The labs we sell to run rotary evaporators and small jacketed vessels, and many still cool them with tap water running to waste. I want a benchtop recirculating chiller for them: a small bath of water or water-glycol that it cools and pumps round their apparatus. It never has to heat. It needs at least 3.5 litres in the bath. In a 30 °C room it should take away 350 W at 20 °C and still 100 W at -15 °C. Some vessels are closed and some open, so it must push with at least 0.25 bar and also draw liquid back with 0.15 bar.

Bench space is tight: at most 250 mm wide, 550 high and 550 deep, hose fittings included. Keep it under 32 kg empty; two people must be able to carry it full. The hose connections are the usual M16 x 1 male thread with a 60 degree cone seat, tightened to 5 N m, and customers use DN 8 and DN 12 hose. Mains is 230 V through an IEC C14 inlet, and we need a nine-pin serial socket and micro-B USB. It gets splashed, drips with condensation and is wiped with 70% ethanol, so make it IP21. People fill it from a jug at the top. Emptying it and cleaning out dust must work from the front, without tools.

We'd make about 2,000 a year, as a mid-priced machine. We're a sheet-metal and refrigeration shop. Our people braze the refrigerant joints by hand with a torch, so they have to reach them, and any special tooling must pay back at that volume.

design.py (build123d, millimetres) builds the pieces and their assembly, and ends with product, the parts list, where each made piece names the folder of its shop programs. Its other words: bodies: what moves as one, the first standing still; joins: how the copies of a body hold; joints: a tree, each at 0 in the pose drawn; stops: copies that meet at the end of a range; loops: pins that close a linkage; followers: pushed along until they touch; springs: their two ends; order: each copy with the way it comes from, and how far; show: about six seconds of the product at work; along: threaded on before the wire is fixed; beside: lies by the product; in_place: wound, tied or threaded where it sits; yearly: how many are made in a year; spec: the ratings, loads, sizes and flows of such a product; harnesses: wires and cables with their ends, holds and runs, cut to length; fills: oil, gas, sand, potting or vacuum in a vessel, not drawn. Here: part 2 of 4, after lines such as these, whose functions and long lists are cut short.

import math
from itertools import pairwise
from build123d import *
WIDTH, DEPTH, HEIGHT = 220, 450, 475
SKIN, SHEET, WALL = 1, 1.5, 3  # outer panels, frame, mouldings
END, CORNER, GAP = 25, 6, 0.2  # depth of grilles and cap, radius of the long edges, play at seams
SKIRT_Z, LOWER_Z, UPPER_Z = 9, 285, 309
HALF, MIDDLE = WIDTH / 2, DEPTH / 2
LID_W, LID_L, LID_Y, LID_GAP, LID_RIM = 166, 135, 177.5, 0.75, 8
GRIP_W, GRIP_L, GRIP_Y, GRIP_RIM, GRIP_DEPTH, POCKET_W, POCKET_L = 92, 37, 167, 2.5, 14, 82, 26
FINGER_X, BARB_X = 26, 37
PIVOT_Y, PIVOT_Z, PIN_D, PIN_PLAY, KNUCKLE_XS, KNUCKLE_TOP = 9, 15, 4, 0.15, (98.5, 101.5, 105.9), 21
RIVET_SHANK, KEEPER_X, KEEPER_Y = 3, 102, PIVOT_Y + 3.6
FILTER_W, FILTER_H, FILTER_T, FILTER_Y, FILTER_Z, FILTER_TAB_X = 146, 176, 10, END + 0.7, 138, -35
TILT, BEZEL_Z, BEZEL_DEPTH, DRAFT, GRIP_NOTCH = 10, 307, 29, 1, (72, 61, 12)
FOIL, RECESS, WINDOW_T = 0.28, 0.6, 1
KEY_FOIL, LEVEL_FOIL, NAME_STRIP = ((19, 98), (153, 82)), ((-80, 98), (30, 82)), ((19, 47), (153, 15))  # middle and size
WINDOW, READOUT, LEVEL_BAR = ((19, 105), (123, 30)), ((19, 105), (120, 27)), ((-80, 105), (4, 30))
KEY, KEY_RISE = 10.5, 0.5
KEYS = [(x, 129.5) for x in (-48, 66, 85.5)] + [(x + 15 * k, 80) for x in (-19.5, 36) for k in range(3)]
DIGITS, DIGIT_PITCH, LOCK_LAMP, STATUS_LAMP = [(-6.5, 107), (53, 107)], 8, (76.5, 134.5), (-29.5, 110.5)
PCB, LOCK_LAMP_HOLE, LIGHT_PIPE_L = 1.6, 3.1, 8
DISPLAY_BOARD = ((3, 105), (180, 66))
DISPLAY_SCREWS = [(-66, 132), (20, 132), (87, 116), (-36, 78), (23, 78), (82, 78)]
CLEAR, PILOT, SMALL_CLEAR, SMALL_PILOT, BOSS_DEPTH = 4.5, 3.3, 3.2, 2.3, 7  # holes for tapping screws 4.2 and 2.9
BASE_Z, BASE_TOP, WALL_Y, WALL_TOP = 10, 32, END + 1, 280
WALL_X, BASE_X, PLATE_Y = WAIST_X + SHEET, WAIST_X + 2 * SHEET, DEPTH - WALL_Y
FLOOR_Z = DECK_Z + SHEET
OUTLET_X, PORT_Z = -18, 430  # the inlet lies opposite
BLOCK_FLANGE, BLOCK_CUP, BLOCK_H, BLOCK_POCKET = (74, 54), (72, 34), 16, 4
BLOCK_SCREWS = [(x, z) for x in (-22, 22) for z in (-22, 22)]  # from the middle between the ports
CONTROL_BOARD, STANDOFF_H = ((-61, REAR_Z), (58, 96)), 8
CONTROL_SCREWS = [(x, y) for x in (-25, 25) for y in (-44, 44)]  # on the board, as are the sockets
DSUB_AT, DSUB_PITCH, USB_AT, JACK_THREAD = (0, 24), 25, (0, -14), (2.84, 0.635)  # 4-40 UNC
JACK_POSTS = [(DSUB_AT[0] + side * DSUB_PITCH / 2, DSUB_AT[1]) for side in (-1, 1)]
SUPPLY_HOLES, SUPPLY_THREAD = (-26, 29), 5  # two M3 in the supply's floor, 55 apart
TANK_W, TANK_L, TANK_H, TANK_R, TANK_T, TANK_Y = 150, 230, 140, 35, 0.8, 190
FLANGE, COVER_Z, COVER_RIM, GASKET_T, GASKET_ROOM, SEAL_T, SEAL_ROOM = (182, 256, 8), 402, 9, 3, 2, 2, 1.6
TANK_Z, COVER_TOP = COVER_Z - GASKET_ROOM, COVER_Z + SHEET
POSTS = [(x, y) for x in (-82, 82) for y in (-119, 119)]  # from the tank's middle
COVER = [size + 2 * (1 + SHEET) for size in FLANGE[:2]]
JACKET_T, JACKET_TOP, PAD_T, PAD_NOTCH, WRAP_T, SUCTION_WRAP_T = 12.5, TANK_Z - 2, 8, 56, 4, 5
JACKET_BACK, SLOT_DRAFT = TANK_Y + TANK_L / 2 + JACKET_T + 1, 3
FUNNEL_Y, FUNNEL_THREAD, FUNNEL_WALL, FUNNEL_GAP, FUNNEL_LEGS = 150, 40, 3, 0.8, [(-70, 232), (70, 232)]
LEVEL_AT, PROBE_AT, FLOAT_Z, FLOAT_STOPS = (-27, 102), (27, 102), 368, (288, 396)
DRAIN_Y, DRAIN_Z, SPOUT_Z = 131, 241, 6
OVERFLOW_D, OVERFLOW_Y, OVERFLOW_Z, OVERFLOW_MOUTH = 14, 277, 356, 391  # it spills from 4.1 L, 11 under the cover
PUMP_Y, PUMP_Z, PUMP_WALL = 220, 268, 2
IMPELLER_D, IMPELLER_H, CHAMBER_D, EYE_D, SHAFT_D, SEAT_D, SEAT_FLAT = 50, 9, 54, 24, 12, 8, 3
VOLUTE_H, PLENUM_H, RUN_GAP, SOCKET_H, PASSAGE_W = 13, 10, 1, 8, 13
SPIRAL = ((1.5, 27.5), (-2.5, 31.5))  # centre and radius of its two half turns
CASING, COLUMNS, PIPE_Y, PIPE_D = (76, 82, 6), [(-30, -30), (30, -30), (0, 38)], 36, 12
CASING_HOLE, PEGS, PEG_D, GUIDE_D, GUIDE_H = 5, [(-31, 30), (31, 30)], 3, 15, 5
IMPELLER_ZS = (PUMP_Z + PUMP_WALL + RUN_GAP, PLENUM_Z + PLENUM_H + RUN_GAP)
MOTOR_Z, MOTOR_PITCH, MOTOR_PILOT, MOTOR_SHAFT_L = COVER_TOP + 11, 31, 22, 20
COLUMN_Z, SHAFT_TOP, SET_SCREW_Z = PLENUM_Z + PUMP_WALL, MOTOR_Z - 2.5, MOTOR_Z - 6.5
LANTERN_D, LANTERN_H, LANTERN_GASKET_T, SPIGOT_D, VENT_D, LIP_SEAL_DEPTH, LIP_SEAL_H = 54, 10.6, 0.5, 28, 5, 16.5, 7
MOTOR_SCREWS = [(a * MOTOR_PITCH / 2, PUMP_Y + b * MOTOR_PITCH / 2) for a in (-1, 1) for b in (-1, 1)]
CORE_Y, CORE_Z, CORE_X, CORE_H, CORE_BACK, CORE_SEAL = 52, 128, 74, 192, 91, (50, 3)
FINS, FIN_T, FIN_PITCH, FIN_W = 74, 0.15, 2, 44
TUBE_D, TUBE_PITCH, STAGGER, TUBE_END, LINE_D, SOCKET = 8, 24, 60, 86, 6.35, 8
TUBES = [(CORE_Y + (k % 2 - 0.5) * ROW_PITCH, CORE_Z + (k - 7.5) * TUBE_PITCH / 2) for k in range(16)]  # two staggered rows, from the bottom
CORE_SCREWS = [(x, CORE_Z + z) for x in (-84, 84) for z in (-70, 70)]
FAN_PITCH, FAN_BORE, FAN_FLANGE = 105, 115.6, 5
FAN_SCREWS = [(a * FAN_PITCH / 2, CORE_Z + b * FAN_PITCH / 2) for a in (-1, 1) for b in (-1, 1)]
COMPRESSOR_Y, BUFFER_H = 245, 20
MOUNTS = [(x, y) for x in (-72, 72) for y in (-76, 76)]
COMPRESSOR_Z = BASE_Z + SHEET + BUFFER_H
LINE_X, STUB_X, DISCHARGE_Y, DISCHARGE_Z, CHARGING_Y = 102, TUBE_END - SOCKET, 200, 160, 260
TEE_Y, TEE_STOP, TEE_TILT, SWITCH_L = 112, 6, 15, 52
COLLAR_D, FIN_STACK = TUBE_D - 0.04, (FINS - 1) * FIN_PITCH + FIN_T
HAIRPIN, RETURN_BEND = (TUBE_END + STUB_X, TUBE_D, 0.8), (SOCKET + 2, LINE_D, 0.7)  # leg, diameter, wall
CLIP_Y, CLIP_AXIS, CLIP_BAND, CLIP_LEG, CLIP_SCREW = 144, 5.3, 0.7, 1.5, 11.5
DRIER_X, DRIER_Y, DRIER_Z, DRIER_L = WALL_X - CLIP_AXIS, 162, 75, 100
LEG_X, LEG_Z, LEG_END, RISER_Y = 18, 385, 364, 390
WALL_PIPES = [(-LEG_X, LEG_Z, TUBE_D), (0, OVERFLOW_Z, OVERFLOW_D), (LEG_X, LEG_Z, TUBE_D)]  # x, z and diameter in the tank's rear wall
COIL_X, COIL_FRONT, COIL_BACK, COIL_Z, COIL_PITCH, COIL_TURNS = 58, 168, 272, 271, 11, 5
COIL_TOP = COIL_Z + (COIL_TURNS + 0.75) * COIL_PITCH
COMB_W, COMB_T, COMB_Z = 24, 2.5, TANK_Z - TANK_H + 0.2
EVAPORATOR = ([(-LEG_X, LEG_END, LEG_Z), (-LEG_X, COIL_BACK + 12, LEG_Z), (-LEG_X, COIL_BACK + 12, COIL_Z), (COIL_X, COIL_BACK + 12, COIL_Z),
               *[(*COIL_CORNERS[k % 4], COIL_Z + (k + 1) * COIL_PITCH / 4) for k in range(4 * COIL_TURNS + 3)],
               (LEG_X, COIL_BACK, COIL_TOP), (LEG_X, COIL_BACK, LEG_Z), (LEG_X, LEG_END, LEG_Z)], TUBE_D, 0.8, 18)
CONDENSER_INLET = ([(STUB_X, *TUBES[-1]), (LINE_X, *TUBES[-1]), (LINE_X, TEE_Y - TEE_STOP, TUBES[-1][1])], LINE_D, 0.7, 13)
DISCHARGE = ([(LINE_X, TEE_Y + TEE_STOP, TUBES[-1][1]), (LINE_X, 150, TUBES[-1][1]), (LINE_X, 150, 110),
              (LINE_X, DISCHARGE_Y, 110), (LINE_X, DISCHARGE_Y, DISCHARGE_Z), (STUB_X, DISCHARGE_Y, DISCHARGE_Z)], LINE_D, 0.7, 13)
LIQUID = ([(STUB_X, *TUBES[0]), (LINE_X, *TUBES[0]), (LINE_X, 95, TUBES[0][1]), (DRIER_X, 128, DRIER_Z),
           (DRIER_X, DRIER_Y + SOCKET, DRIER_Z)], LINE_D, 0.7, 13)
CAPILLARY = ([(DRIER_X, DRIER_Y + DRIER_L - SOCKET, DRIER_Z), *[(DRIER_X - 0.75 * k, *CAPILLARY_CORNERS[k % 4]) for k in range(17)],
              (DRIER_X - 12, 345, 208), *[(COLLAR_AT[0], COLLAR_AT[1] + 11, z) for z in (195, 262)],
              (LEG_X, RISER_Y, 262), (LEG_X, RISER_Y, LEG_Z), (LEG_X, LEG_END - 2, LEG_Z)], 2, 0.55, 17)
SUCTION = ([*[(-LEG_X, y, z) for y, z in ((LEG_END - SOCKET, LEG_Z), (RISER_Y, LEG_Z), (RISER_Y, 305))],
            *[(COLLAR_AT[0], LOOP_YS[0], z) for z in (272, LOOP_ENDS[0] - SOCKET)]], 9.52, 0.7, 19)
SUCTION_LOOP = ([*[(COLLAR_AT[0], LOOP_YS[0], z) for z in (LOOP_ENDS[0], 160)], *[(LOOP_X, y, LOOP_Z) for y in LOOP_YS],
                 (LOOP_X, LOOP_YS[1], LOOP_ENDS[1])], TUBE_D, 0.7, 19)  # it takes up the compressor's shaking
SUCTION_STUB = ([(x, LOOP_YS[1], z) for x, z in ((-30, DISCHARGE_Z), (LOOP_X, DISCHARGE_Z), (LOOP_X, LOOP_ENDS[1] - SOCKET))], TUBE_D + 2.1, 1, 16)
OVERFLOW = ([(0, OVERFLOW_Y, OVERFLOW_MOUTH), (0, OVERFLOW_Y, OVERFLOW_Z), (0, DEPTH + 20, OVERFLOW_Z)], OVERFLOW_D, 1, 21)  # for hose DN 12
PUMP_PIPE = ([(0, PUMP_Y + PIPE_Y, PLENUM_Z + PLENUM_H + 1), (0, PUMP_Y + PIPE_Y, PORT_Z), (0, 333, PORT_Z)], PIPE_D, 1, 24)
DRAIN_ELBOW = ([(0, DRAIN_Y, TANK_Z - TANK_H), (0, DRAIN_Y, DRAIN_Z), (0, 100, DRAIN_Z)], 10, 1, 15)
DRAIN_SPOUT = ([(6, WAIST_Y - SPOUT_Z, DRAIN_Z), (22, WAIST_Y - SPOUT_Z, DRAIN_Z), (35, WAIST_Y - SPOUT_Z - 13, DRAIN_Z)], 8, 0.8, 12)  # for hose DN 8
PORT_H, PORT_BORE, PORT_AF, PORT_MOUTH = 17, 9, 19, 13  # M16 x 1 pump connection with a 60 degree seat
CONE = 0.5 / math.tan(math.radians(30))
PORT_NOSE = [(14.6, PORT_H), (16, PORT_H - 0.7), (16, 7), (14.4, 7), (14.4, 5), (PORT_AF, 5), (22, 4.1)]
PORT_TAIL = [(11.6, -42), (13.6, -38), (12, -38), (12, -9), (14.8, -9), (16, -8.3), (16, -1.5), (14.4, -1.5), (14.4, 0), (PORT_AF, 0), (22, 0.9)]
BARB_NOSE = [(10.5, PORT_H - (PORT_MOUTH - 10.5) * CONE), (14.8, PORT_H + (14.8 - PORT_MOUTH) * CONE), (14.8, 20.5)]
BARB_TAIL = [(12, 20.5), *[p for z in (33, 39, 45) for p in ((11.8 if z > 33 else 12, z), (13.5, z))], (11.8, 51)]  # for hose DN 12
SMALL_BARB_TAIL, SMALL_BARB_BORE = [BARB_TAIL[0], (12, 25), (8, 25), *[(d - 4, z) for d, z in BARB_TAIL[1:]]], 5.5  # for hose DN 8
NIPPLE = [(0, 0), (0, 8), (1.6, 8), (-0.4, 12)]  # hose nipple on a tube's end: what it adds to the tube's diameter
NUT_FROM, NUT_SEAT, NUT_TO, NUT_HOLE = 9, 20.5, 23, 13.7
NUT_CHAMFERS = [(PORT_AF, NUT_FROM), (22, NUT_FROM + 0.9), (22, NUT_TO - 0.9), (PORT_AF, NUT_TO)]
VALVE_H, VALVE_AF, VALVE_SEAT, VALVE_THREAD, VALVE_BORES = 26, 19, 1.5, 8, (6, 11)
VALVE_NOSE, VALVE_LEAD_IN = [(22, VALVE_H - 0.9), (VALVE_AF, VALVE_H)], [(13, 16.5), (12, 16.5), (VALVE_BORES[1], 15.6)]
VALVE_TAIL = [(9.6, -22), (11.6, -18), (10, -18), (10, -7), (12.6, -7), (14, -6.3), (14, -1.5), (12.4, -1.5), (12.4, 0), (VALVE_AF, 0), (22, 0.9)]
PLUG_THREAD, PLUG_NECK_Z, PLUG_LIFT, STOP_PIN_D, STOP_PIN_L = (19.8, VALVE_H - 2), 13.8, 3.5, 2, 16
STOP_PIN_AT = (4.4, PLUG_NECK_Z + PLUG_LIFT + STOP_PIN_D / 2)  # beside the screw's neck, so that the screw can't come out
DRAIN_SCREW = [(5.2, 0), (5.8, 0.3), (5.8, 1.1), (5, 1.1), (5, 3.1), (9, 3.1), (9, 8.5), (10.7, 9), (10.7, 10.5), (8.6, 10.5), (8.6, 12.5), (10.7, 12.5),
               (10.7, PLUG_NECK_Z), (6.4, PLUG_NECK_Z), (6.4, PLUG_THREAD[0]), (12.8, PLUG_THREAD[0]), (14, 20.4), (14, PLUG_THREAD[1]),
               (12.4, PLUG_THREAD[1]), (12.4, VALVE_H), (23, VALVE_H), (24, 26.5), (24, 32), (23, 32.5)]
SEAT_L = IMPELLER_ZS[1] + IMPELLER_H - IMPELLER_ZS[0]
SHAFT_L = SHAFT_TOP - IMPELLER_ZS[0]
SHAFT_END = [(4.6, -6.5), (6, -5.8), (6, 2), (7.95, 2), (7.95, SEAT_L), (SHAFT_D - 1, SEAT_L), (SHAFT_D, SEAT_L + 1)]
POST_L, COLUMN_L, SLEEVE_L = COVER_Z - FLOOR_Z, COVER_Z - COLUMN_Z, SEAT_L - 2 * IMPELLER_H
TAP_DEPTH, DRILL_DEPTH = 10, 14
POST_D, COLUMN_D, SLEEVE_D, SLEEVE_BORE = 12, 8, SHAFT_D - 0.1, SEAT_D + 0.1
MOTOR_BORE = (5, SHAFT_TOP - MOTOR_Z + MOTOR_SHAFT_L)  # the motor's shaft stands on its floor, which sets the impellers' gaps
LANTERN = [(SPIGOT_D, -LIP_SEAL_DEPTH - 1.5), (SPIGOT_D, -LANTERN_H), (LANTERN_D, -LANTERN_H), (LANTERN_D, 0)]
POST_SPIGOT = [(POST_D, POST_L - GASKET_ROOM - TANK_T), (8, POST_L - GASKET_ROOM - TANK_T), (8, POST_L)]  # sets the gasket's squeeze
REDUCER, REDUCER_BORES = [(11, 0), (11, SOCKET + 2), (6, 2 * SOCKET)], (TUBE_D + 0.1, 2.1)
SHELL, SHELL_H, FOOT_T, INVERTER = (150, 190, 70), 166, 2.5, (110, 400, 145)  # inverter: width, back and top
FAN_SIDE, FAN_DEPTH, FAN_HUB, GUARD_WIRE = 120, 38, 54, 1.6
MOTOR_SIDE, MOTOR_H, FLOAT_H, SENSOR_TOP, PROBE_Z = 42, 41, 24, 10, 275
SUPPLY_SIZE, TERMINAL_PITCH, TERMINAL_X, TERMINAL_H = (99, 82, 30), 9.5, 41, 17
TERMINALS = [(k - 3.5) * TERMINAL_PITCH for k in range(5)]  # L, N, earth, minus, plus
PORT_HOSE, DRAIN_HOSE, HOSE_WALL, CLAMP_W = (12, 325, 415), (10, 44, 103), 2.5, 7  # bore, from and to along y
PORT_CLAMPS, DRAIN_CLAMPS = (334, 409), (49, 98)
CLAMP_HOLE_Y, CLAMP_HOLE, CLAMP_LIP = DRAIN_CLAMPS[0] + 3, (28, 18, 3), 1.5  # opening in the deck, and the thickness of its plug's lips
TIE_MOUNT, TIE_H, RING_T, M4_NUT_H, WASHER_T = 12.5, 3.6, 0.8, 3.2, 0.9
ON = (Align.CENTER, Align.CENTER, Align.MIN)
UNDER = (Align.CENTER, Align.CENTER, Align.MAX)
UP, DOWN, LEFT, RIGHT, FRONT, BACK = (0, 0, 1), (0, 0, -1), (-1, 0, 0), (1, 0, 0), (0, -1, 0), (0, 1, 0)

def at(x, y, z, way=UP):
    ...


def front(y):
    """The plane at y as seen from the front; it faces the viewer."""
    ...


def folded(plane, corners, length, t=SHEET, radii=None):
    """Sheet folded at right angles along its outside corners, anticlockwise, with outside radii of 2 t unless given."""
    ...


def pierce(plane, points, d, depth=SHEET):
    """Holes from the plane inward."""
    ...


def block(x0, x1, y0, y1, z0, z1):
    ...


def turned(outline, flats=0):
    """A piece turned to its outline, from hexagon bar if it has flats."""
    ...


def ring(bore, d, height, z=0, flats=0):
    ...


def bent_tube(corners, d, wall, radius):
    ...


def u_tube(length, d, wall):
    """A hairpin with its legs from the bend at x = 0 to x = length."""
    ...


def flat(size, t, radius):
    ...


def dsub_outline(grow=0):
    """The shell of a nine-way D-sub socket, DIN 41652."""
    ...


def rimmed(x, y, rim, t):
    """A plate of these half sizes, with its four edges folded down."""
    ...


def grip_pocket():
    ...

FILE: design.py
def make_lid_grip():
    with BuildPart() as grip:
        with BuildSketch():
            RectangleRounded(GRIP_W, GRIP_L, 2)
        extrude(amount=GRIP_RIM, taper=2)
        chamfer(grip.edges().group_by(Axis.Z)[-1], 1)
        with BuildSketch():
            RectangleRounded(POCKET_W + 4, POCKET_L + 4, 3)
        extrude(amount=-GRIP_DEPTH, taper=2)
        for way, half in ((1, 12), (-1, BARB_X)):  # the front barbs hook under the lid, then the rear one snaps
            side = POCKET_L / 2 + 2
            with BuildSketch(Plane.YZ):
                Polygon(*[(way * y, z) for y, z in ((side - 1, -1.05), (side - 1, -6), (side - 0.3, -6), (side + 0.55, -1.6), (side + 0.55, -1.05))[::way]], align=None)
            extrude(amount=half, both=True)
        add(grip_pocket(), mode=Mode.SUBTRACT)
        add(block(-FINGER_X, FINGER_X, -GRIP_L, 0, 2 - GRIP_DEPTH, -SKIN), mode=Mode.SUBTRACT)  # the fingers hook under the front rim
    return grip.part


def make_filter_mat():
    return flat((FILTER_W, FILTER_H), FILTER_T, 2)


# Control panel
def key_foil_outline():
    with BuildSketch() as outline:
        with Locations(KEY_FOIL[0]):
            RectangleRounded(*KEY_FOIL[1], 2.5)
        with Locations(WINDOW[0]):
            RectangleRounded(*[s + 0.3 for s in WINDOW[1]], 1.1, mode=Mode.SUBTRACT)
        with Locations(LOCK_LAMP):
            Circle(LOCK_LAMP_HOLE / 2, mode=Mode.SUBTRACT)
    return outline.sketch


def key_pads():
    with BuildPart() as pads:
        with BuildSketch():
            with Locations(*KEYS):
                RectangleRounded(KEY, KEY, 1.5)
        extrude(amount=KEY_RISE, taper=45)
    return pads.part


def make_key_foil():
    with BuildPart() as foil:
        extrude(key_foil_outline(), FOIL)
        add(Pos(0, 0, FOIL) * key_pads())
        add(key_pads(), mode=Mode.SUBTRACT)
    return foil.part


def make_level_foil():
    with BuildPart() as foil:
        with BuildSketch():
            with Locations(LEVEL_FOIL[0]):
                RectangleRounded(*LEVEL_FOIL[1], 2.5)
            with Locations(LEVEL_BAR[0]):
                RectangleRounded(*[s + 0.4 for s in LEVEL_BAR[1]], 0.5, mode=Mode.SUBTRACT)
        extrude(amount=FOIL)
    return foil.part


def make_name_strip():
    return flat(NAME_STRIP[1], FOIL, 2.5)


def make_window():
    return flat(WINDOW[1], WINDOW_T, 1)


def make_level_lens():
    with BuildPart() as lens:
        with BuildSketch():
            RectangleRounded(*LEVEL_BAR[1], 0.5)
        extrude(amount=-LIGHT_PIPE_L, taper=0.5)
    return lens.part


def make_display_board():
    with BuildPart() as board:
        with Locations(DISPLAY_BOARD[0]):
            add(flat(DISPLAY_BOARD[1], PCB, 2))
        pierce(Plane.XY.offset(PCB), DISPLAY_SCREWS, SMALL_CLEAR, PCB)
    return board.part


def make_control_board():
    with BuildPart() as board:
        add(flat(CONTROL_BOARD[1], PCB, 2))
        pierce(Plane.XY.offset(PCB), CONTROL_SCREWS + JACK_POSTS, SMALL_CLEAR, PCB)
    return board.part


# Bath
def tank_room(grow=0, above=0):
    """The inside of the tank, from its rim down; the floor is dished toward the drain."""
    sag = 4000
    with BuildPart() as room:
        with BuildSketch(Plane.XY.offset(above)):
            RectangleRounded(TANK_W + 2 * grow, TANK_L + 2 * grow, TANK_R + grow)
        extrude(amount=-above - TANK_H - 5)
        with Locations(at(0, DRAIN_Y - TANK_Y, sag - TANK_H, RIGHT)):
            Cylinder(sag + grow, WIDTH, mode=Mode.INTERSECT)
        fillet(room.faces().sort_by(Axis.Z)[0].edges(), 15 + grow)
    return room.part


def drawn_tank(flange=FLANGE):
    with BuildPart() as tank:
        add(tank_room(TANK_T))
        with BuildSketch():
            RectangleRounded(*flange)
        extrude(amount=-TANK_T)
        fillet(tank.faces().filter_by(Plane.XY).sort_by(Axis.Z)[0].inner_wires()[0].edges(), 3.2)
        add(tank_room(), mode=Mode.SUBTRACT)
        fillet(tank.faces().sort_by(Axis.Z)[-1].inner_wires()[0].edges(), 3.2 + TANK_T)
    return tank.part


def make_tank():
    with BuildPart() as tank:
        add(drawn_tank())
        pierce(Plane.XY, POSTS, 8.4)
        pierce(Plane.XY.offset(1 - TANK_H), [(0, DRAIN_Y - TANK_Y)], DRAIN_ELBOW[1] + 0.1, 3)
        for x, z, d in WALL_PIPES:
            pierce(front(TANK_L / 2 - 1), [(x, z - TANK_Z)], d + 0.1, 3)
    return tank.part


def jacket_outside():
    with BuildPart() as body:
        with BuildSketch(Plane.XY.offset(JACKET_TOP)):
            RectangleRounded(TANK_W + 2 * JACKET_T + 2, TANK_L + 2 * JACKET_T + 2, TANK_R + JACKET_T + 1)
        extrude(amount=FLOOR_Z - JACKET_TOP, taper=0.6)
        for start, top in ((-TANK_L, DRAIN_Z + 14), (3 - TANK_L / 2, DRAIN_Z + 38)):  # tunnel for the drain
            with BuildSketch(Plane.XY.offset(FLOOR_Z)):
                with Locations((0, start)):
                    Rectangle(26, DRAIN_Y - TANK_Y + 10 - start, align=(Align.CENTER, Align.MIN))
            extrude(amount=top - FLOOR_Z, taper=4, mode=Mode.SUBTRACT)
    return body.part


def pipe_slots():
    with BuildPart() as slots:
        for x, z, d in WALL_PIPES:
            depth = JACKET_TOP - z + d / 2
            with BuildSketch(Plane.XY.offset(JACKET_TOP)):
                with Locations((x, TANK_L / 2)):
                    Rectangle(d + 0.2 + 2 * depth * math.tan(math.radians(SLOT_DRAFT)), 4 * JACKET_T)
            extrude(amount=-depth, taper=SLOT_DRAFT)
    return slots.part


def make_slot_filler():
    """A foam strip, squeezed into the jacket's slot over the overflow pipe."""
    with BuildPart() as filler:
        with Locations((0, JACKET_BACK - TANK_Y - 6, JACKET_TOP)):
            Box(20, 12, JACKET_TOP - OVERFLOW_Z - OVERFLOW_D / 2, align=UNDER)
        add(pipe_slots(), mode=Mode.INTERSECT)
    return filler.part


def make_jacket():
    depth = JACKET_TOP - TANK_Z + TANK_H + TANK_T
    grow = TANK_T + (depth - 16) * math.tan(math.radians(0.6))
    with BuildPart() as pocket:
        with BuildSketch(Plane.XY.offset(JACKET_TOP)):
            RectangleRounded(TANK_W + 2 * grow, TANK_L + 2 * grow, TANK_R + grow)
        extrude(amount=-depth, taper=0.6)
        fillet(pocket.faces().sort_by(Axis.Z)[0].edges(), 15)
    with BuildPart() as jacket:
        add(jacket_outside())
        add(pocket.part, mode=Mode.SUBTRACT)
        add(pipe_slots(), mode=Mode.SUBTRACT)
    return jacket.part


def tapped_rod(outline, length):
    """A rod with a blind M4 thread in each end."""
    hole = [(4, 0), (4, TAP_DEPTH), (3.3, TAP_DEPTH), (3.3, DRILL_DEPTH - 1), (0, DRILL_DEPTH)]
    return turned(hole[::-1] + outline + [(d, length - z) for d, z in hole])


def make_tank_post():
    return tapped_rod([(POST_D, 0), *POST_SPIGOT], POST_L)


def make_tank_gasket():
    with BuildPart() as gasket:
        with BuildSketch():
            RectangleRounded(TANK_W + 22, TANK_L + 22, TANK_R + 11)
            RectangleRounded(TANK_W + 10, TANK_L + 10, TANK_R + 5, mode=Mode.SUBTRACT)
        extrude(amount=GASKET_T)
    return gasket.part


def make_tank_cover():
    with BuildPart() as cover:
        with Locations((0, TANK_Y)):
            add(rimmed(COVER[0] / 2, COVER[1] / 2, COVER_RIM, SHEET))
        pierce(Plane.XY, [(x, TANK_Y + y) for x, y in POSTS] + [(x, PUMP_Y + y) for x, y in COLUMNS], CLEAR)
        pierce(Plane.XY, [(0, FUNNEL_Y)], FUNNEL_THREAD + 0.4)
        pierce(Plane.XY, [LEVEL_AT, PROBE_AT], 10.3)
        pierce(Plane.XY, [(x, PUMP_Y + PIPE_Y) for x in (-OUTLET_X, OUTLET_X)], PIPE_D + 0.2)
        pierce(Plane.XY, [(0, PUMP_Y)], SPIGOT_D + 0.2)
        pierce(Plane.XY, MOTOR_SCREWS, 3.4)
    return cover.part


def make_cover_pad():
    with BuildPart() as pad:
        with BuildSketch():
            with Locations((0, TANK_Y)):
                RectangleRounded(*[size + 2 * WRAP_T for size in COVER], WRAP_T)
            with Locations((0, PUMP_Y - PAD_NOTCH / 2)):  # for the motor and the pipes
                RectangleRounded(PAD_NOTCH, TANK_L, LANTERN_D / 2, align=(Align.CENTER, Align.MIN), mode=Mode.SUBTRACT)
        extrude(amount=PAD_T)
        screws = [(x, TANK_Y + y) for x, y in POSTS] + [(x, PUMP_Y + y) for x, y in COLUMNS[:2]]
        for places, d in (([(0, FUNNEL_Y)], 54), ([LEVEL_AT, PROBE_AT], 17), (FUNNEL_LEGS, 15), (screws, 9)):
            pierce(Plane.XY.offset(PAD_T), places, d, PAD_T)
    return pad.part


def make_rear_pad():
    """It fills the cover pad's notch behind the pipes."""
    return block(-PAD_NOTCH / 2, PAD_NOTCH / 2, PUMP_Y + PIPE_Y + PIPE_D / 2 + WRAP_T + 1, TANK_Y + COVER[1] / 2 + WRAP_T, 0, PAD_T)


def funnel_body(inset):
    """The funnel's outside, or with its wall as inset the room inside it; z is above the tank cover."""
    ledge, top = HEIGHT - LID_RIM - COVER_TOP - FUNNEL_WALL + inset, HEIGHT - SKIN - FUNNEL_GAP - COVER_TOP
    throat = [(0, -9), (FUNNEL_THREAD - 6.4, -9), (FUNNEL_THREAD - 6, SEAL_ROOM + 1.5), (45.4, 6), (65.2, 55.4), (300, 61.3), (300, top), (0, top)] if inset else \
        [(0, -9), (FUNNEL_THREAD, -9), (FUNNEL_THREAD, SEAL_ROOM), (49.5, SEAL_ROOM), (70, 52.5), (300, 58.3), (300, top), (0, top)]
    with BuildPart() as body:
        with BuildSketch(Plane.XY.offset(ledge)):
            with Locations((0, LID_Y - FUNNEL_Y)):
                RectangleRounded(LID_W - 4 - 2 * inset, LID_L - 2 - 2 * inset, 10 - inset)
        extrude(amount=-ledge - 9, taper=1)
        add(turned(throat), mode=Mode.INTERSECT)
        with BuildSketch(Plane.XY.offset(top)):
            with Locations((0, LID_Y - FUNNEL_Y)):
                RectangleRounded(LID_W + 7 - 2 * inset, LID_L + 7 - 2 * inset, 5 - inset)
        extrude(amount=ledge - top, taper=1)
    return body.part


def make_funnel():
    with BuildPart() as funnel:
        add(funnel_body(0))
        for size in ((13, 1.6), (1.6, 13)):  # cross-shaped legs prop the lid's ledge on the tank cover
            with BuildSketch():
                with Locations(*[(x, y - FUNNEL_Y) for x, y in FUNNEL_LEGS]):
                    Rectangle(*size)
            extrude(amount=HEIGHT - LID_RIM - COVER_TOP, taper=-0.5)
        add(funnel_body(FUNNEL_WALL), mode=Mode.SUBTRACT)
    return funnel.part


def make_drain_valve_body():
    passage, bore = VALVE_BORES
    with BuildPart() as body:
        add(turned([(passage, VALVE_TAIL[0][1]), *VALVE_TAIL, *VALVE_NOSE, (14, VALVE_H), (14, VALVE_H - VALVE_THREAD),
                    (VALVE_LEAD_IN[0][0], VALVE_H - VALVE_THREAD), *VALVE_LEAD_IN, (bore, VALVE_SEAT), (passage, VALVE_SEAT)], VALVE_AF))
        pierce(at(0, VALVE_AF / 2, SPOUT_Z, BACK), [(0, 0)], DRAIN_SPOUT[1] + 0.1, VALVE_AF / 2)
        pierce(front(-VALVE_AF / 2), [STOP_PIN_AT], STOP_PIN_D, VALVE_AF)
    return body.part


def make_drain_screw():
    return turned([(0, 0), *DRAIN_SCREW, (0, DRAIN_SCREW[-1][1])])


def make_port():
    return turned([(PORT_BORE, PORT_TAIL[0][1]), *PORT_TAIL, *PORT_NOSE[::-1], (PORT_MOUTH, PORT_H), (PORT_BORE, PORT_H - (PORT_MOUTH - PORT_BORE) * CONE)], PORT_AF)


def port_cup(inset=0):
    """The outside of the port block's cup, or with its wall as inset the room inside it."""
    with BuildPart() as cup:
        with BuildSketch():
            SlotOverall(*[size - 2 * inset for size in BLOCK_CUP])
        extrude(amount=BLOCK_H - inset, taper=DRAFT)
    return cup.part


def make_port_block():
    """It keeps the cold ports off the rear plate, holds them by their hexagons, and brings the union nuts out of the well."""
    ports = [(-OUTLET_X, 0), (OUTLET_X, 0)]
    with BuildPart() as body:
        with BuildSketch():
            RectangleRounded(*BLOCK_FLANGE, 10)
        extrude(amount=WALL, taper=DRAFT)
        add(port_cup())
        with BuildSketch(Plane.XY.offset(BLOCK_H)):
            with Locations(*ports):
                Circle(PORT_AF / 2 + 4)
        extrude(amount=BLOCK_POCKET, taper=DRAFT)
        with BuildSketch(Plane.XY.offset(BLOCK_H + BLOCK_POCKET)):
            with Locations(*ports):
                RegularPolygon(PORT_AF / 2 + 0.15, 6, major_radius=False)
        extrude(amount=-BLOCK_POCKET, taper=0.5, mode=Mode.SUBTRACT)
        add(port_cup(WALL), mode=Mode.SUBTRACT)
        pierce(Plane.XY.offset(BLOCK_H), ports, 16.2, WALL)
        pierce(Plane.XY.offset(WALL), BLOCK_SCREWS, CLEAR, WALL)
    return body.part


def make_hose_barb(tail=BARB_TAIL, bore=PORT_BORE):
    return turned([(bore, BARB_NOSE[0][1]), *BARB_NOSE, *tail, (bore, tail[-1][1])])


def make_small_barb():
    return make_hose_barb(SMALL_BARB_TAIL, SMALL_BARB_BORE)


def make_union_nut():
    return turned([(16, NUT_FROM), *NUT_CHAMFERS, (NUT_HOLE, NUT_TO), (NUT_HOLE, NUT_SEAT), (15, NUT_SEAT), (15, NUT_SEAT - 2), (16, NUT_SEAT - 2)], PORT_AF)


# Pump
def casing_flange():
    """Its wide holes let the guide bearing centre the casing on the shaft before the screws are tightened."""
    with BuildSketch() as flange:
        with Locations((0, 5)):
            RectangleRounded(*CASING)
        with Locations(*COLUMNS):
            Circle(CASING_HOLE / 2, mode=Mode.SUBTRACT)
    return flange.sketch


def chamber(grow, height):
    """The round suction chamber with its passage from the inlet pipe."""
    with BuildPart() as room:
        with BuildSketch():
            Circle(CHAMBER_D / 2 + grow)
        extrude(amount=height, taper=DRAFT)
        with BuildSketch():
            SlotCenterPoint((-OUTLET_X, PIPE_Y / 2), (-OUTLET_X, PIPE_Y), PASSAGE_W + 2 * grow)
        extrude(amount=height, taper=DRAFT)
    return room.part


def spiral(grow, depth):
    """From the cutwater it widens clockwise, as the impeller turns seen from above, and runs out on the left to the outlet pipe."""
    (near, small), (far, large) = SPIRAL
    with BuildPart() as room:
        with BuildSketch():
            with BuildLine():
                first, second = CenterArc((near, 0), small + grow, 0, 180), CenterArc((far, 0), large + grow, 180, 180)
                Line(first @ 1, second @ 0)
            make_face()
            SlotCenterPoint(((far - large + PASSAGE_W / 2 + OUTLET_X) / 2, PIPE_Y / 2), (OUTLET_X, PIPE_Y), PASSAGE_W + 2 * grow)
            fillet(vertices().sort_by_distance((OUTLET_X, PIPE_Y / 2))[0], 1)
        extrude(amount=-depth, taper=DRAFT)
    return room.part


def volute_outside():
    with BuildPart() as body:
        extrude(casing_flange(), -PUMP_WALL)
        add(spiral(PUMP_WALL, VOLUTE_H))
    return body.part


def make_volute():
    with BuildPart() as volute:
        add(volute_outside())
        add(spiral(0, VOLUTE_H - PUMP_WALL), mode=Mode.SUBTRACT)
        with Locations(*PEGS):  # they place it on the divider
            Cylinder(PEG_D / 2 - 0.1, PUMP_WALL - 0.2, align=ON)
        pierce(Plane.XY, [(0, 0)], EYE_D, VOLUTE_H)
    return volute.part


def make_divider(bore=SHAFT_D):
    """Its hub is the shaft's lower guide bearing, wetted by the bath."""
    with BuildPart() as divider:
        extrude(casing_flange(), PUMP_WALL)
        Cone(GUIDE_D / 2 + 0.3, GUIDE_D / 2, GUIDE_H, align=ON)
        pierce(Plane.XY.offset(GUIDE_H), [(0, 0)], bore, GUIDE_H)
        pierce(Plane.XY.offset(PUMP_WALL), [(OUTLET_X, PIPE_Y)], PIPE_D - 2, PUMP_WALL)
        pierce(Plane.XY.offset(PUMP_WALL), PEGS, PEG_D, PUMP_WALL)
    return divider.part


def plenum_outside():
    top = PLENUM_H + SOCKET_H
    with BuildPart() as body:
        extrude(casing_flange(), PUMP_WALL)
        add(chamber(PUMP_WALL, PLENUM_H))
        with Locations((-OUTLET_X, PIPE_Y), (OUTLET_X, PIPE_Y)):  # sockets for the two pipes
            add(turned([(0, 0), (16.4, 0), (15.8, top), (PIPE_D + 0.4, top), (PIPE_D + 0.1, PLENUM_H), (0, PLENUM_H)]))
    return body.part


def make_plenum():
    with BuildPart() as plenum:
        add(plenum_outside())
        add(chamber(0, PLENUM_H - PUMP_WALL), mode=Mode.SUBTRACT)
        with Locations((-OUTLET_X, PIPE_Y), (OUTLET_X, PIPE_Y)):
            add(turned([(0, 0), (12.6, 0), (12.3, PLENUM_H - PUMP_WALL), (PIPE_D - 2, PLENUM_H - PUMP_WALL), (PIPE_D - 2, PLENUM_H), (0, PLENUM_H)]), mode=Mode.SUBTRACT)
        pierce(Plane.XY.offset(PLENUM_H), [(0, 0)], EYE_D, PLENUM_H)
    return plenum.part


def make_impeller():
    disc = IMPELLER_H - PUMP_WALL
    with BuildPart() as vane:  # curved back against the turn
        with BuildSketch(Plane.XY.offset(disc)):
            SlotArc(Edge.make_three_point_arc((10, 0), (16.5, 5), (19.5, 13.5)), 1.8)
        extrude(amount=-disc, taper=DRAFT)
    with BuildPart() as impeller:
        add(turned([(0, 0), (SHAFT_D - 0.2, 0), (SHAFT_D, disc), (IMPELLER_D, disc), (IMPELLER_D, IMPELLER_H), (0, IMPELLER_H)]))
        with PolarLocations(0, 6):
            add(vane.part)
        with BuildSketch():  # the bore has a flat for the torque
            Circle(SEAT_D / 2 + 0.05)
            split(bisect_by=Plane.YZ.offset(SEAT_FLAT + 0.05), keep=Keep.BOTTOM)
        extrude(amount=IMPELLER_H, taper=-0.5, mode=Mode.SUBTRACT)
    return impeller.part


def make_pump_shaft():
    bore, floor = MOTOR_BORE[0], SHAFT_L - MOTOR_BORE[1]
    with BuildPart() as shaft:
        add(turned([(0, SHAFT_END[0][1]), *SHAFT_END, (SHAFT_D, SHAFT_L), (bore, SHAFT_L), (bore, floor + 0.5), (bore - 0.2, floor + 0.5), (bore - 0.2, floor), (0, floor)]))
        add(block(SEAT_FLAT, SEAT_D, -SEAT_D, SEAT_D, 0, SEAT_L), mode=Mode.SUBTRACT)
        pierce(Plane.YZ.offset(SHAFT_D / 2), [(0, SET_SCREW_Z - IMPELLER_ZS[0])], 4, SHAFT_D / 2)
    return shaft.part


def make_shaft_sleeve():
    return ring(SLEEVE_BORE, SLEEVE_D, SLEEVE_L)


def make_pump_column():
    return tapped_rod([(COLUMN_D, 0), (COLUMN_D, COLUMN_L)], COLUMN_L)


def make_motor_lantern():
    """It stands the motor off the cold cover and holds the shaft seal; the room between seal and motor is open to the air."""
    with BuildPart() as lantern:
        add(turned([(SHAFT_D + 2, LANTERN[0][1]), *LANTERN, (MOTOR_PILOT, 0), (MOTOR_PILOT, -LIP_SEAL_DEPTH), (SHAFT_D + 2, -LIP_SEAL_DEPTH)]))
        pierce(Plane.XY, [(x, y - PUMP_Y) for x, y in MOTOR_SCREWS], 3.4, LANTERN_H)
        pierce(front(-LANTERN_D / 2), [(0, SET_SCREW_Z - MOTOR_Z)], VENT_D, LANTERN_D)
    return lantern.part


def make_lantern_gasket():
    with BuildPart() as gasket:
        with BuildSketch():
            Circle(LANTERN_D / 2)
            Circle(SPIGOT_D / 2, mode=Mode.SUBTRACT)
            with GridLocations(MOTOR_PITCH, MOTOR_PITCH, 2, 2):
                Circle(1.7, mode=Mode.SUBTRACT)
        extrude(amount=LANTERN_GASKET_T)
    return gasket.part


# Refrigeration
def make_fin_stack():
    with BuildPart() as fin:
        with BuildSketch():
            Rectangle(FIN_W, CORE_H)
        extrude(amount=FIN_T)
    with BuildPart() as stack:
        with Locations(*[(0, 0, k * FIN_PITCH) for k in range(FINS)]):
            add(fin.part)
        with Locations(*[(y - CORE_Y, z - CORE_Z) for y, z in TUBES]):  # collars, into which the tubes are expanded
            Cylinder(COLLAR_D / 2 + FIN_T, FIN_STACK, align=ON)
            Cylinder(COLLAR_D / 2, FIN_STACK, align=ON, mode=Mode.SUBTRACT)
    return stack.part


def make_tube_plate():
    near, edge = WALL_Y + SHEET, CORE_X + 17
    with BuildPart() as plate:
        add(folded(Plane.XY.offset(CORE_Z - CORE_H / 2), [(edge, CORE_BACK), (CORE_X, CORE_BACK), (CORE_X, near), (edge, near)], CORE_H))
        pierce(Plane.YZ.offset(CORE_X + SHEET), TUBES, TUBE_D)
        pierce(front(near), CORE_SCREWS[2:], PILOT, CORE_BACK)
    return plate.part


def make_left_tube_plate():
    return mirror(make_tube_plate(), Plane.YZ)


def make_fan_shroud():
    """Its floor reaches under the fins to the end wall, so that no warm air is drawn in from below."""
    low, top, near = CORE_Z - CORE_H / 2 - 2, CORE_Z + CORE_H / 2, CORE_Y + FIN_W / 2 + 1
    with BuildPart() as shroud:
        add(folded(Plane.YZ.offset(0.5 - CORE_X), [(WALL_Y + 2, low), (CORE_BACK + SHEET, low), (CORE_BACK + SHEET, top), (near, top)], 2 * CORE_X - 1))
        add(block(-CORE_X - 17, CORE_X + 17, CORE_BACK, CORE_BACK + SHEET, low + 6, top - 6))
        pierce(front(CORE_BACK), [(0, CORE_Z)], FAN_BORE)
        pierce(front(CORE_BACK), FAN_SCREWS, 4)
        pierce(front(CORE_BACK), CORE_SCREWS, CLEAR)
    return shroud.part


def make_hairpin():
    return u_tube(*HAIRPIN)


def make_return_bend():
    return u_tube(*RETURN_BEND)


def make_discharge_line():
    return bent_tube(*DISCHARGE)


def make_condenser_inlet():
    return bent_tube(*CONDENSER_INLET)


def make_liquid_line():
    return bent_tube(*LIQUID)


def make_capillary():
    return bent_tube(*CAPILLARY)


def make_reducer():
    wide, narrow = REDUCER_BORES
    return turned([(wide, 0), *REDUCER, (narrow, 2 * SOCKET), (narrow, SOCKET), (wide, SOCKET)])


def make_evaporator_coil():
    return bent_tube(*EVAPORATOR)


def make_coil_comb():
    """It spaces the coil's turns and stands them on the tank's floor."""
    with BuildPart() as comb:
        with BuildSketch():
            with Locations((TUBE_D / 2, 0)):
                Rectangle(COMB_W, COIL_TOP + TUBE_D / 2 - COMB_Z, align=(Align.MAX, Align.MIN))
            with Locations(*[(TUBE_D / 2, COIL_Z - COMB_Z + (k + 3 / 8) * COIL_PITCH) for k in range(COIL_TURNS + 1)]):
                SlotCenterToCenter(TUBE_D, TUBE_D + 0.15, mode=Mode.SUBTRACT)
        extrude(amount=COMB_T)
    return comb.part


def make_suction_line():
    return bent_tube(*SUCTION)


def make_suction_loop():
    return bent_tube(*SUCTION_LOOP)


def make_overflow_pipe():
    return bent_tube(*OVERFLOW)


def make_pump_pipe():
    return bent_tube(*PUMP_PIPE)


def make_drain_elbow():
    return bent_tube(*DRAIN_ELBOW)


def make_drain_spout():
    return bent_tube(*DRAIN_SPOUT)


def nipple(d, wall):
    return turned([(d - 2 * wall, 0), *[(d + more, z) for more, z in NIPPLE], (d - 2 * wall, NIPPLE[-1][1])])


def make_pipe_nipple():
    return nipple(*PUMP_PIPE[1:3])


def make_elbow_nipple():
    return nipple(*DRAIN_ELBOW[1:3])


def make_spout_nipple():
    return nipple(*DRAIN_SPOUT[1:3])


# Bought parts
def make_screw(d, length, head, high, point=False):
    tip = [(0.8, -length), (d, 0.8 * d - length)] if point else [(0.78 * d, -length), (d, 0.12 * d - length)]
    with BuildPart() as screw:
        add(turned([(0, -length), *tip, (d, 0), (head, 0), (head, high / 2), (0.62 * head, high), (0, high)]))
        with Locations((0, 0, high)), PolarLocations(0, 2, angular_range=180):
            Box(head / 2, d / 5, high, mode=Mode.SUBTRACT)
    return screw.part


def make_nut(d, flats, high):
    corner = flats / math.cos(math.radians(30))
    return turned([(d, 0), (flats, 0), (corner, high / 8), (corner, high * 7 / 8), (flats, high), (d, high)], flats)


def make_set_screw():
    with BuildPart() as screw:
        add(turned([(0, -4), (3.1, -4), (4, -3.5), (4, 0), (0, 0)]))
        with BuildSketch():
            RegularPolygon(1, 6, major_radius=False)
        extrude(amount=-1.5, mode=Mode.SUBTRACT)
    return screw.part

def make_pin(d, length):
    return turned([(0, 0), (d, 0), (d, length), (0, length)])


def make_pivot_pin():
    """A shoulder rivet as set in its arm; z = 0 is the arm's outer face."""
    return turned([(0, -SHEET - 1), (4.5, -SHEET - 1), (5, -SHEET), (RIVET_SHANK, -SHEET), (RIVET_SHANK, 0), (7, 0), (7, 0.4), (PIN_D, 0.4), (PIN_D, 6.5), (0, 6.5)])


def make_o_ring(bore, cord):
    return Torus((bore + cord) / 2, cord / 2)


def make_shaft_seal():
    """The lip faces the bath."""
    return turned([(19.5, 0), (MOTOR_PILOT + 0.2, 0), (MOTOR_PILOT + 0.2, LIP_SEAL_H), (13.5, LIP_SEAL_H), (SHAFT_D - 0.5, 2), (13, 1), (15, 1), (15.5, 5.5), (19.5, 5.5)])


def make_hose(bore, start, end):
    return ring(bore, bore + 2 * HOSE_WALL, end - start)


def make_hose_clamp(bore):
    d = bore + 2 * HOSE_WALL - 0.6
    with BuildPart() as clamp:
        Cylinder(d / 2 + 0.6, CLAMP_W)
        with Locations((0, d / 2 + 1.5)):
            Box(5, 3.5, CLAMP_W)  # the pinched ear
        Cylinder(d / 2, CLAMP_W, mode=Mode.SUBTRACT)
    return clamp.part


def make_pipe_clip():
    with BuildPart() as clip:
        with BuildSketch(front(0)):
            Circle(CLIP_AXIS)
            with Locations((CLIP_AXIS, 0)):
                Rectangle(CLIP_LEG, CLIP_SCREW + 6, align=Align.MAX)
            with Locations((CLIP_AXIS - CLIP_BAND, 0)):  # the band opens between its legs
                Rectangle(CLIP_LEG - 2 * CLIP_BAND, CLIP_SCREW + 6, align=Align.MAX, mode=Mode.SUBTRACT)
            Circle(CLIP_AXIS - CLIP_BAND, mode=Mode.SUBTRACT)
        extrude(amount=6, both=True)
        pierce(Plane.YZ.offset(CLIP_AXIS), [(0, -CLIP_SCREW)], 5.3, CLIP_LEG)
    return clip.part


def make_pipe_wrap():
    (x, y, _), corner, _ = PUMP_PIPE[0]
    return bent_tube([(x, y, COVER_TOP), corner, (x, PORT_HOSE[1], PORT_Z)], PIPE_D + 2 * WRAP_T, WRAP_T, PUMP_PIPE[3])


def make_hose_wrap():
    """It covers the hose, both clamps and the port's tail."""
    bore, start, end = PORT_HOSE
    d, thread_start = bore + 2 * HOSE_WALL, PLATE_Y + BLOCK_H + PORT_TAIL[3][1]
    with BuildPart() as wrap:
        with Locations(at(0, 0, 0, BACK)):
            add(turned([(d, start), (d + 2 * WRAP_T, start), (d + 2 * WRAP_T, thread_start), (bore, thread_start), (bore, end), (d, end)]))
        with Locations(*[front(y) for y in PORT_CLAMPS]):
            add(make_hose_clamp(bore), mode=Mode.SUBTRACT)
    return wrap.part


def make_rim_wrap():
    with BuildPart() as wrap:
        with BuildSketch():
            RectangleRounded(*[size + 2 * WRAP_T for size in COVER], WRAP_T)
            Rectangle(*COVER, mode=Mode.SUBTRACT)
        extrude(amount=-COVER_RIM - 1)
    return wrap.part


def lagging(corners, d, wall, radius):
    return bent_tube(corners, d + 2 * SUCTION_WRAP_T, SUCTION_WRAP_T, radius)


def make_suction_wrap():
    return lagging(*SUCTION)


def make_loop_wrap():
    """It goes on over the compressor's stub."""
    ((_, *loop, _), *loop_sizes), ((_, corner, mouth), *stub_sizes) = SUCTION_LOOP, SUCTION_STUB
    return lagging([SUCTION[0][-1], *loop, mouth], *loop_sizes) + lagging([(-62, *corner[1:]), corner, mouth], *stub_sizes)


def make_reducer_wrap():
    start = JACKET_BACK - LEG_END + SOCKET
    return turned([(TUBE_D, start), (TUBE_D + 2 * WRAP_T, start), (REDUCER[0][0] + 2 * WRAP_T, 0), (REDUCER[0][0] + 2 * WRAP_T, REDUCER[-1][1]), *REDUCER[::-1], (TUBE_D, 0)])


def make_foot():
    return turned([(0, -10), (19, -10), (21.2, -9), (25, 0), (23, 0), (23, -2), (0, -2)])


def make_foot_stud():
    return turned([(0, -2), (23, -2), (23, 0), (6, 0), (6, 17.4), (4.8, 18), (0, 18)])


def make_buffer_plate():
    return turned([(6, 0), (19.4, 0), (19.4, 2), (9.4, 2), (9.4, 7), (0, 7), (0, 6), (6, 6)])


def make_buffer_rubber():
    return turned([(9.4, 2), (20, 2), (20, BUFFER_H - 2), (0, BUFFER_H - 2), (0, 7), (9.4, 7)])


def make_buffer_stud():
    return turned([(d, BUFFER_H + z) for d, z in ((0, -2), (19.4, -2), (19.4, 0), (6, 0), (6, 17.4), (4.8, 18), (0, 18))])


def make_grommet(bore, hole):
    return turned([(bore, -3.5), (hole + 1, -3.5), (hole + 3, -SHEET), (hole, -SHEET), (hole, 0), (hole + 5, 0), (hole + 5, 2), (bore, 2)])


def make_gland():
    return turned([(7, -8), (12, -8), (12, 0), (17, 0), (17, 3.5), (12, 3.5), (12, 5.5), (17, 5.5), (17, 16), (12, 22), (4.8, 22), (4.8, 14), (7, 14)], 15)


def make_serial_socket():
    """z = 0 is its flange, on the inside of the rear plate."""
    with BuildPart() as socket:
        add(flat((30.8, 12.5), SHEET - STANDOFF_H, 1))
        extrude(dsub_outline(), 6)
        pierce(Plane.XY.offset(6), [(2.77 * (k - 4) / 2, 1.42 * (-1) ** k) for k in range(9)], 1.1, 5)
        pierce(Plane.XY, [(x, 0) for x, _ in JACK_POSTS], JACK_THREAD[0], 6)
    return socket.part


def make_usb_socket():
    """Micro-B, upright; z = 0 is the board's face."""
    with BuildPart() as socket:
        add(flat((7.6, 2.6), 6, 0.6))
        with BuildSketch(Plane.XY.offset(6)):
            Polygon((-2.6, -0.95), (2.6, -0.95), (3.45, -0.1), (3.45, 0.95), (-3.45, 0.95), (-3.45, -0.1), align=None)
            Rectangle(3.8, 0.6, mode=Mode.SUBTRACT)  # the tongue with the contacts
        extrude(amount=-5, mode=Mode.SUBTRACT)
    return socket.part


def make_jack_post():
    d = JACK_THREAD[0]
    return turned([(0, -6.4), (d, -6.4), (d, 0), (5.4, 0), (5.4, 4.8), (d, 4.8), (d, 1), (0, 1)], 4.75)


def make_air_baffle():
    """It fills the gap between end wall and side panel, and keeps warm air from the intake."""
    return Box(HALF - SKIN - WALL_X, 10, LOWER_Z - CORNER - BASE_Z - 2, align=ON)


def make_deck_plug():
    """It closes the pincers' opening from below; z = 0 is the deck's underside."""
    width, length, radius = CLAMP_HOLE
    with BuildPart() as plug:
        add(flat((width, length), SHEET, radius))
        add(Pos(0, 0, -CLAMP_LIP) * flat((width + 4, length + 4), CLAMP_LIP, radius + 2))
        with BuildSketch(Plane.XY.offset(SHEET)):
            RectangleRounded(width + 3, length + 3, radius + 1.5)
        extrude(amount=CLAMP_LIP, taper=35)
    return plug.part


def make_core_strip():
    """It seals the condenser against the deck; its window clears the deck plug's lower lip."""
    with BuildPart() as strip:
        Box(2 * CORE_X, *CORE_SEAL, align=ON)
        with Locations((0, CLAMP_HOLE_Y - WALL_Y - SHEET - CORE_SEAL[0] / 2, 0)):
            Box(CLAMP_HOLE[0] + 6, CLAMP_HOLE[1] + 6, CORE_SEAL[1], align=ON, mode=Mode.SUBTRACT)
    return strip.part


def make_tie_mount():
    with BuildPart() as mount:
        add(flat((TIE_MOUNT, TIE_MOUNT), 1.2, 1))
        Box(7, 4, TIE_H, align=ON)
        with Locations((0, 0, 1.2)):
            Box(3.4, 4, 1.4, align=ON, mode=Mode.SUBTRACT)
    return mount.part


def make_compressor():
    bore = LINE_D + 0.1
    with BuildPart() as compressor:
        with BuildSketch(Plane((0, COMPRESSOR_Y, COMPRESSOR_Z + FOOT_T))):
            RectangleRounded(*SHELL)
        extrude(amount=SHELL_H)
        fillet(compressor.edges().group_by(Axis.Z)[-1], 55)
        fillet(compressor.edges().group_by(Axis.Z)[0], 30)
        with BuildSketch(Plane((0, COMPRESSOR_Y, COMPRESSOR_Z))):
            RectangleRounded(164, 172, 10)
            with Locations(*MOUNTS):
                Circle(3.3, mode=Mode.SUBTRACT)
        extrude(amount=FOOT_T)
        add(block(-INVERTER[0] / 2, INVERTER[0] / 2, COMPRESSOR_Y, INVERTER[1], 45, INVERTER[2]))
        with Locations(at(STUB_X, DISCHARGE_Y, DISCHARGE_Z, RIGHT)):  # stubs with brazing sockets
            add(turned([(0, -40), (bore + 2, -40), (bore + 2, SOCKET), (bore, SOCKET), (bore, 0), (bore - 2, 0), (bore - 2, -6), (0, -6)]))
        add(bent_tube(*SUCTION_STUB))
        with Locations(at(-40, CHARGING_Y, DISCHARGE_Z, LEFT)):  # charging tube, pinched and brazed shut
            add(turned([(0, 0), (LINE_D, 0), (LINE_D, 54), (2, 60), (0, 60)]))
    return compressor.part


def make_drier():
    inlet, end = LINE_D + 0.1, DRIER_L
    return turned([(inlet, 0), (8.5, 0), (8.5, 6), (19, 16), (19, end - 18), (5, end - 6), (5, end), (2.1, end), (2.1, end - 10),
                   (17.6, end - 19), (17.6, 17), (inlet, SOCKET + 1)])


def make_tee():
    bore, arms = LINE_D + 0.1, [at(0, 0, 0, way) for way in (FRONT, BACK, UP)]
    with BuildPart() as tee:
        Cylinder(bore / 2 + 1, 2 * (TEE_STOP + SOCKET), rotation=(90, 0, 0))
        Cylinder(bore / 2 + 0.8, TEE_STOP + SOCKET, align=ON)
        Cylinder(2.5, 2 * TEE_STOP, rotation=(90, 0, 0), mode=Mode.SUBTRACT)
        Cylinder(2, TEE_STOP, align=ON, mode=Mode.SUBTRACT)
        with Locations(*arms), Locations((0, 0, TEE_STOP)):
            Cylinder(bore / 2, SOCKET, align=ON, mode=Mode.SUBTRACT)
    return tee.part


def make_pressure_switch():
    return turned([(4, TEE_STOP), (LINE_D, TEE_STOP), (LINE_D, 22), (16, 24), (16, SWITCH_L), (0, SWITCH_L), (0, 22), (4, 22)])


def make_fan_frame():
    with BuildPart() as frame:
        with BuildSketch(Plane.XY, Plane.XY.offset(FAN_DEPTH - FAN_FLANGE)):
            RectangleRounded(FAN_SIDE, FAN_SIDE, 6)
            with GridLocations(FAN_PITCH, FAN_PITCH, 2, 2):
                Circle(2.15, mode=Mode.SUBTRACT)
        extrude(amount=FAN_FLANGE)
        Cylinder(FAN_SIDE / 2 - 0.2, FAN_DEPTH, align=ON)
        Cylinder(FAN_BORE / 2, FAN_DEPTH, align=ON, mode=Mode.SUBTRACT)
        Cylinder(FAN_HUB / 2, 4.5, align=ON)
        with PolarLocations(0, 2, angular_range=180):
            Box(FAN_BORE + 2, 4.6, 4.5, align=ON)
        Cylinder(2, 20, align=ON)
    return frame.part


def make_fan_guard():
    with BuildPart() as guard:
        with BuildSketch():
            for r in range(57, 20, -7):
                Circle(r + GUARD_WIRE / 2)
                Circle(r - GUARD_WIRE / 2, mode=Mode.SUBTRACT)
            with PolarLocations(0, 2, 45, 180):
                Rectangle(FAN_PITCH * math.sqrt(2), GUARD_WIRE)
            with GridLocations(FAN_PITCH, FAN_PITCH, 2, 2):
                Circle(2.9 + GUARD_WIRE)
                Circle(2.9, mode=Mode.SUBTRACT)
        extrude(amount=-GUARD_WIRE)
    return guard.part


def make_fan_rotor():
    tip = FAN_BORE / 2 - 1.5
    with BuildPart() as blade:
        for r, lean in ((FAN_HUB / 2 - 6, 48), (tip + 2, 34)):
            with BuildSketch(Plane.YZ.offset(r)):
                with Locations((0, 21)):
                    Rectangle(27 / math.sin(math.radians(lean)), 1.6, rotation=lean)
        loft()
        Cylinder(tip, FAN_DEPTH, align=ON, mode=Mode.INTERSECT)
    with BuildPart() as rotor:
        add(turned([(4.05, 4.6), (FAN_HUB, 4.6), (FAN_HUB, FAN_DEPTH - 2.5), (FAN_HUB - 4, FAN_DEPTH - 0.5), (0, FAN_DEPTH - 0.5), (0, 20.1), (4.05, 20.1)]))
        with PolarLocations(0, 5):
            add(blade.part)
    return rotor.part


def make_motor():
    with BuildPart() as motor:
        Box(MOTOR_SIDE, MOTOR_SIDE, MOTOR_H, align=ON)
        chamfer(motor.edges().filter_by(Axis.Z), 3)
        Cylinder(MOTOR_PILOT / 2 - 0.025, 2, align=UNDER)
        Cylinder(2.52, 60, mode=Mode.SUBTRACT)
        with GridLocations(MOTOR_PITCH, MOTOR_PITCH, 2, 2):
            Cylinder(1.5, 5.5, align=ON, mode=Mode.SUBTRACT)
    return motor.part


def make_motor_shaft():
    with BuildPart() as shaft:
        add(turned([(0, -MOTOR_SHAFT_L), (4, -MOTOR_SHAFT_L), (4.97, 0.7 - MOTOR_SHAFT_L), (4.97, 29.9), (0, 29.9)]))
        add(block(2, 3, -3, 3, -MOTOR_SHAFT_L, -4), mode=Mode.SUBTRACT)
    return shaft.part


def sensor(stem):
    """A sensor that is held in the tank cover by its M10 x 1 thread; z = 0 is the cover's underside."""
    collar = FLOAT_STOPS[1] - COVER_Z
    return turned([*stem, (stem[-1][0], collar), (16, collar), (16, -SEAL_ROOM), (10, -SEAL_ROOM), (10, SENSOR_TOP), (0, SENSOR_TOP)], 14)


def make_probe():
    return sensor([(0, PROBE_Z - COVER_Z), (4, PROBE_Z - COVER_Z)])


def make_level_stem():
    stop = FLOAT_STOPS[0] - COVER_Z
    return sensor([(0, stop - 3), (13, stop - 3), (13, stop), (8, stop)])


def make_float():
    return turned([(8.6, 0), (22, 0), (26, 2), (26, FLOAT_H - 2), (22, FLOAT_H), (8.6, FLOAT_H)])


def make_supply():
    length, width, high = SUPPLY_SIZE
    edge = length / 2 - 17
    with BuildPart() as supply:
        add(block(-length / 2, edge, -width / 2, width / 2, 0, high))
        Box(length, width, SHEET, align=ON)
        add(block(edge, length / 2 - 2, TERMINALS[0] - 5.5, TERMINALS[-1] + 5.5, 0, TERMINAL_H))
        with Locations((edge + 7.5, TERMINALS[2])), GridLocations(0, TERMINAL_PITCH, 1, 6):
            Box(15, 1.5, high - 5, align=ON)
        with Locations((-8.5, 0, high)), GridLocations(8, 8, 8, 8):
            Cylinder(2.5, 2, mode=Mode.SUBTRACT)
        with Locations(*[(x, 0) for x in SUPPLY_HOLES]):
            Cylinder(1.5, SUPPLY_THREAD, align=ON, mode=Mode.SUBTRACT)
    return supply.part
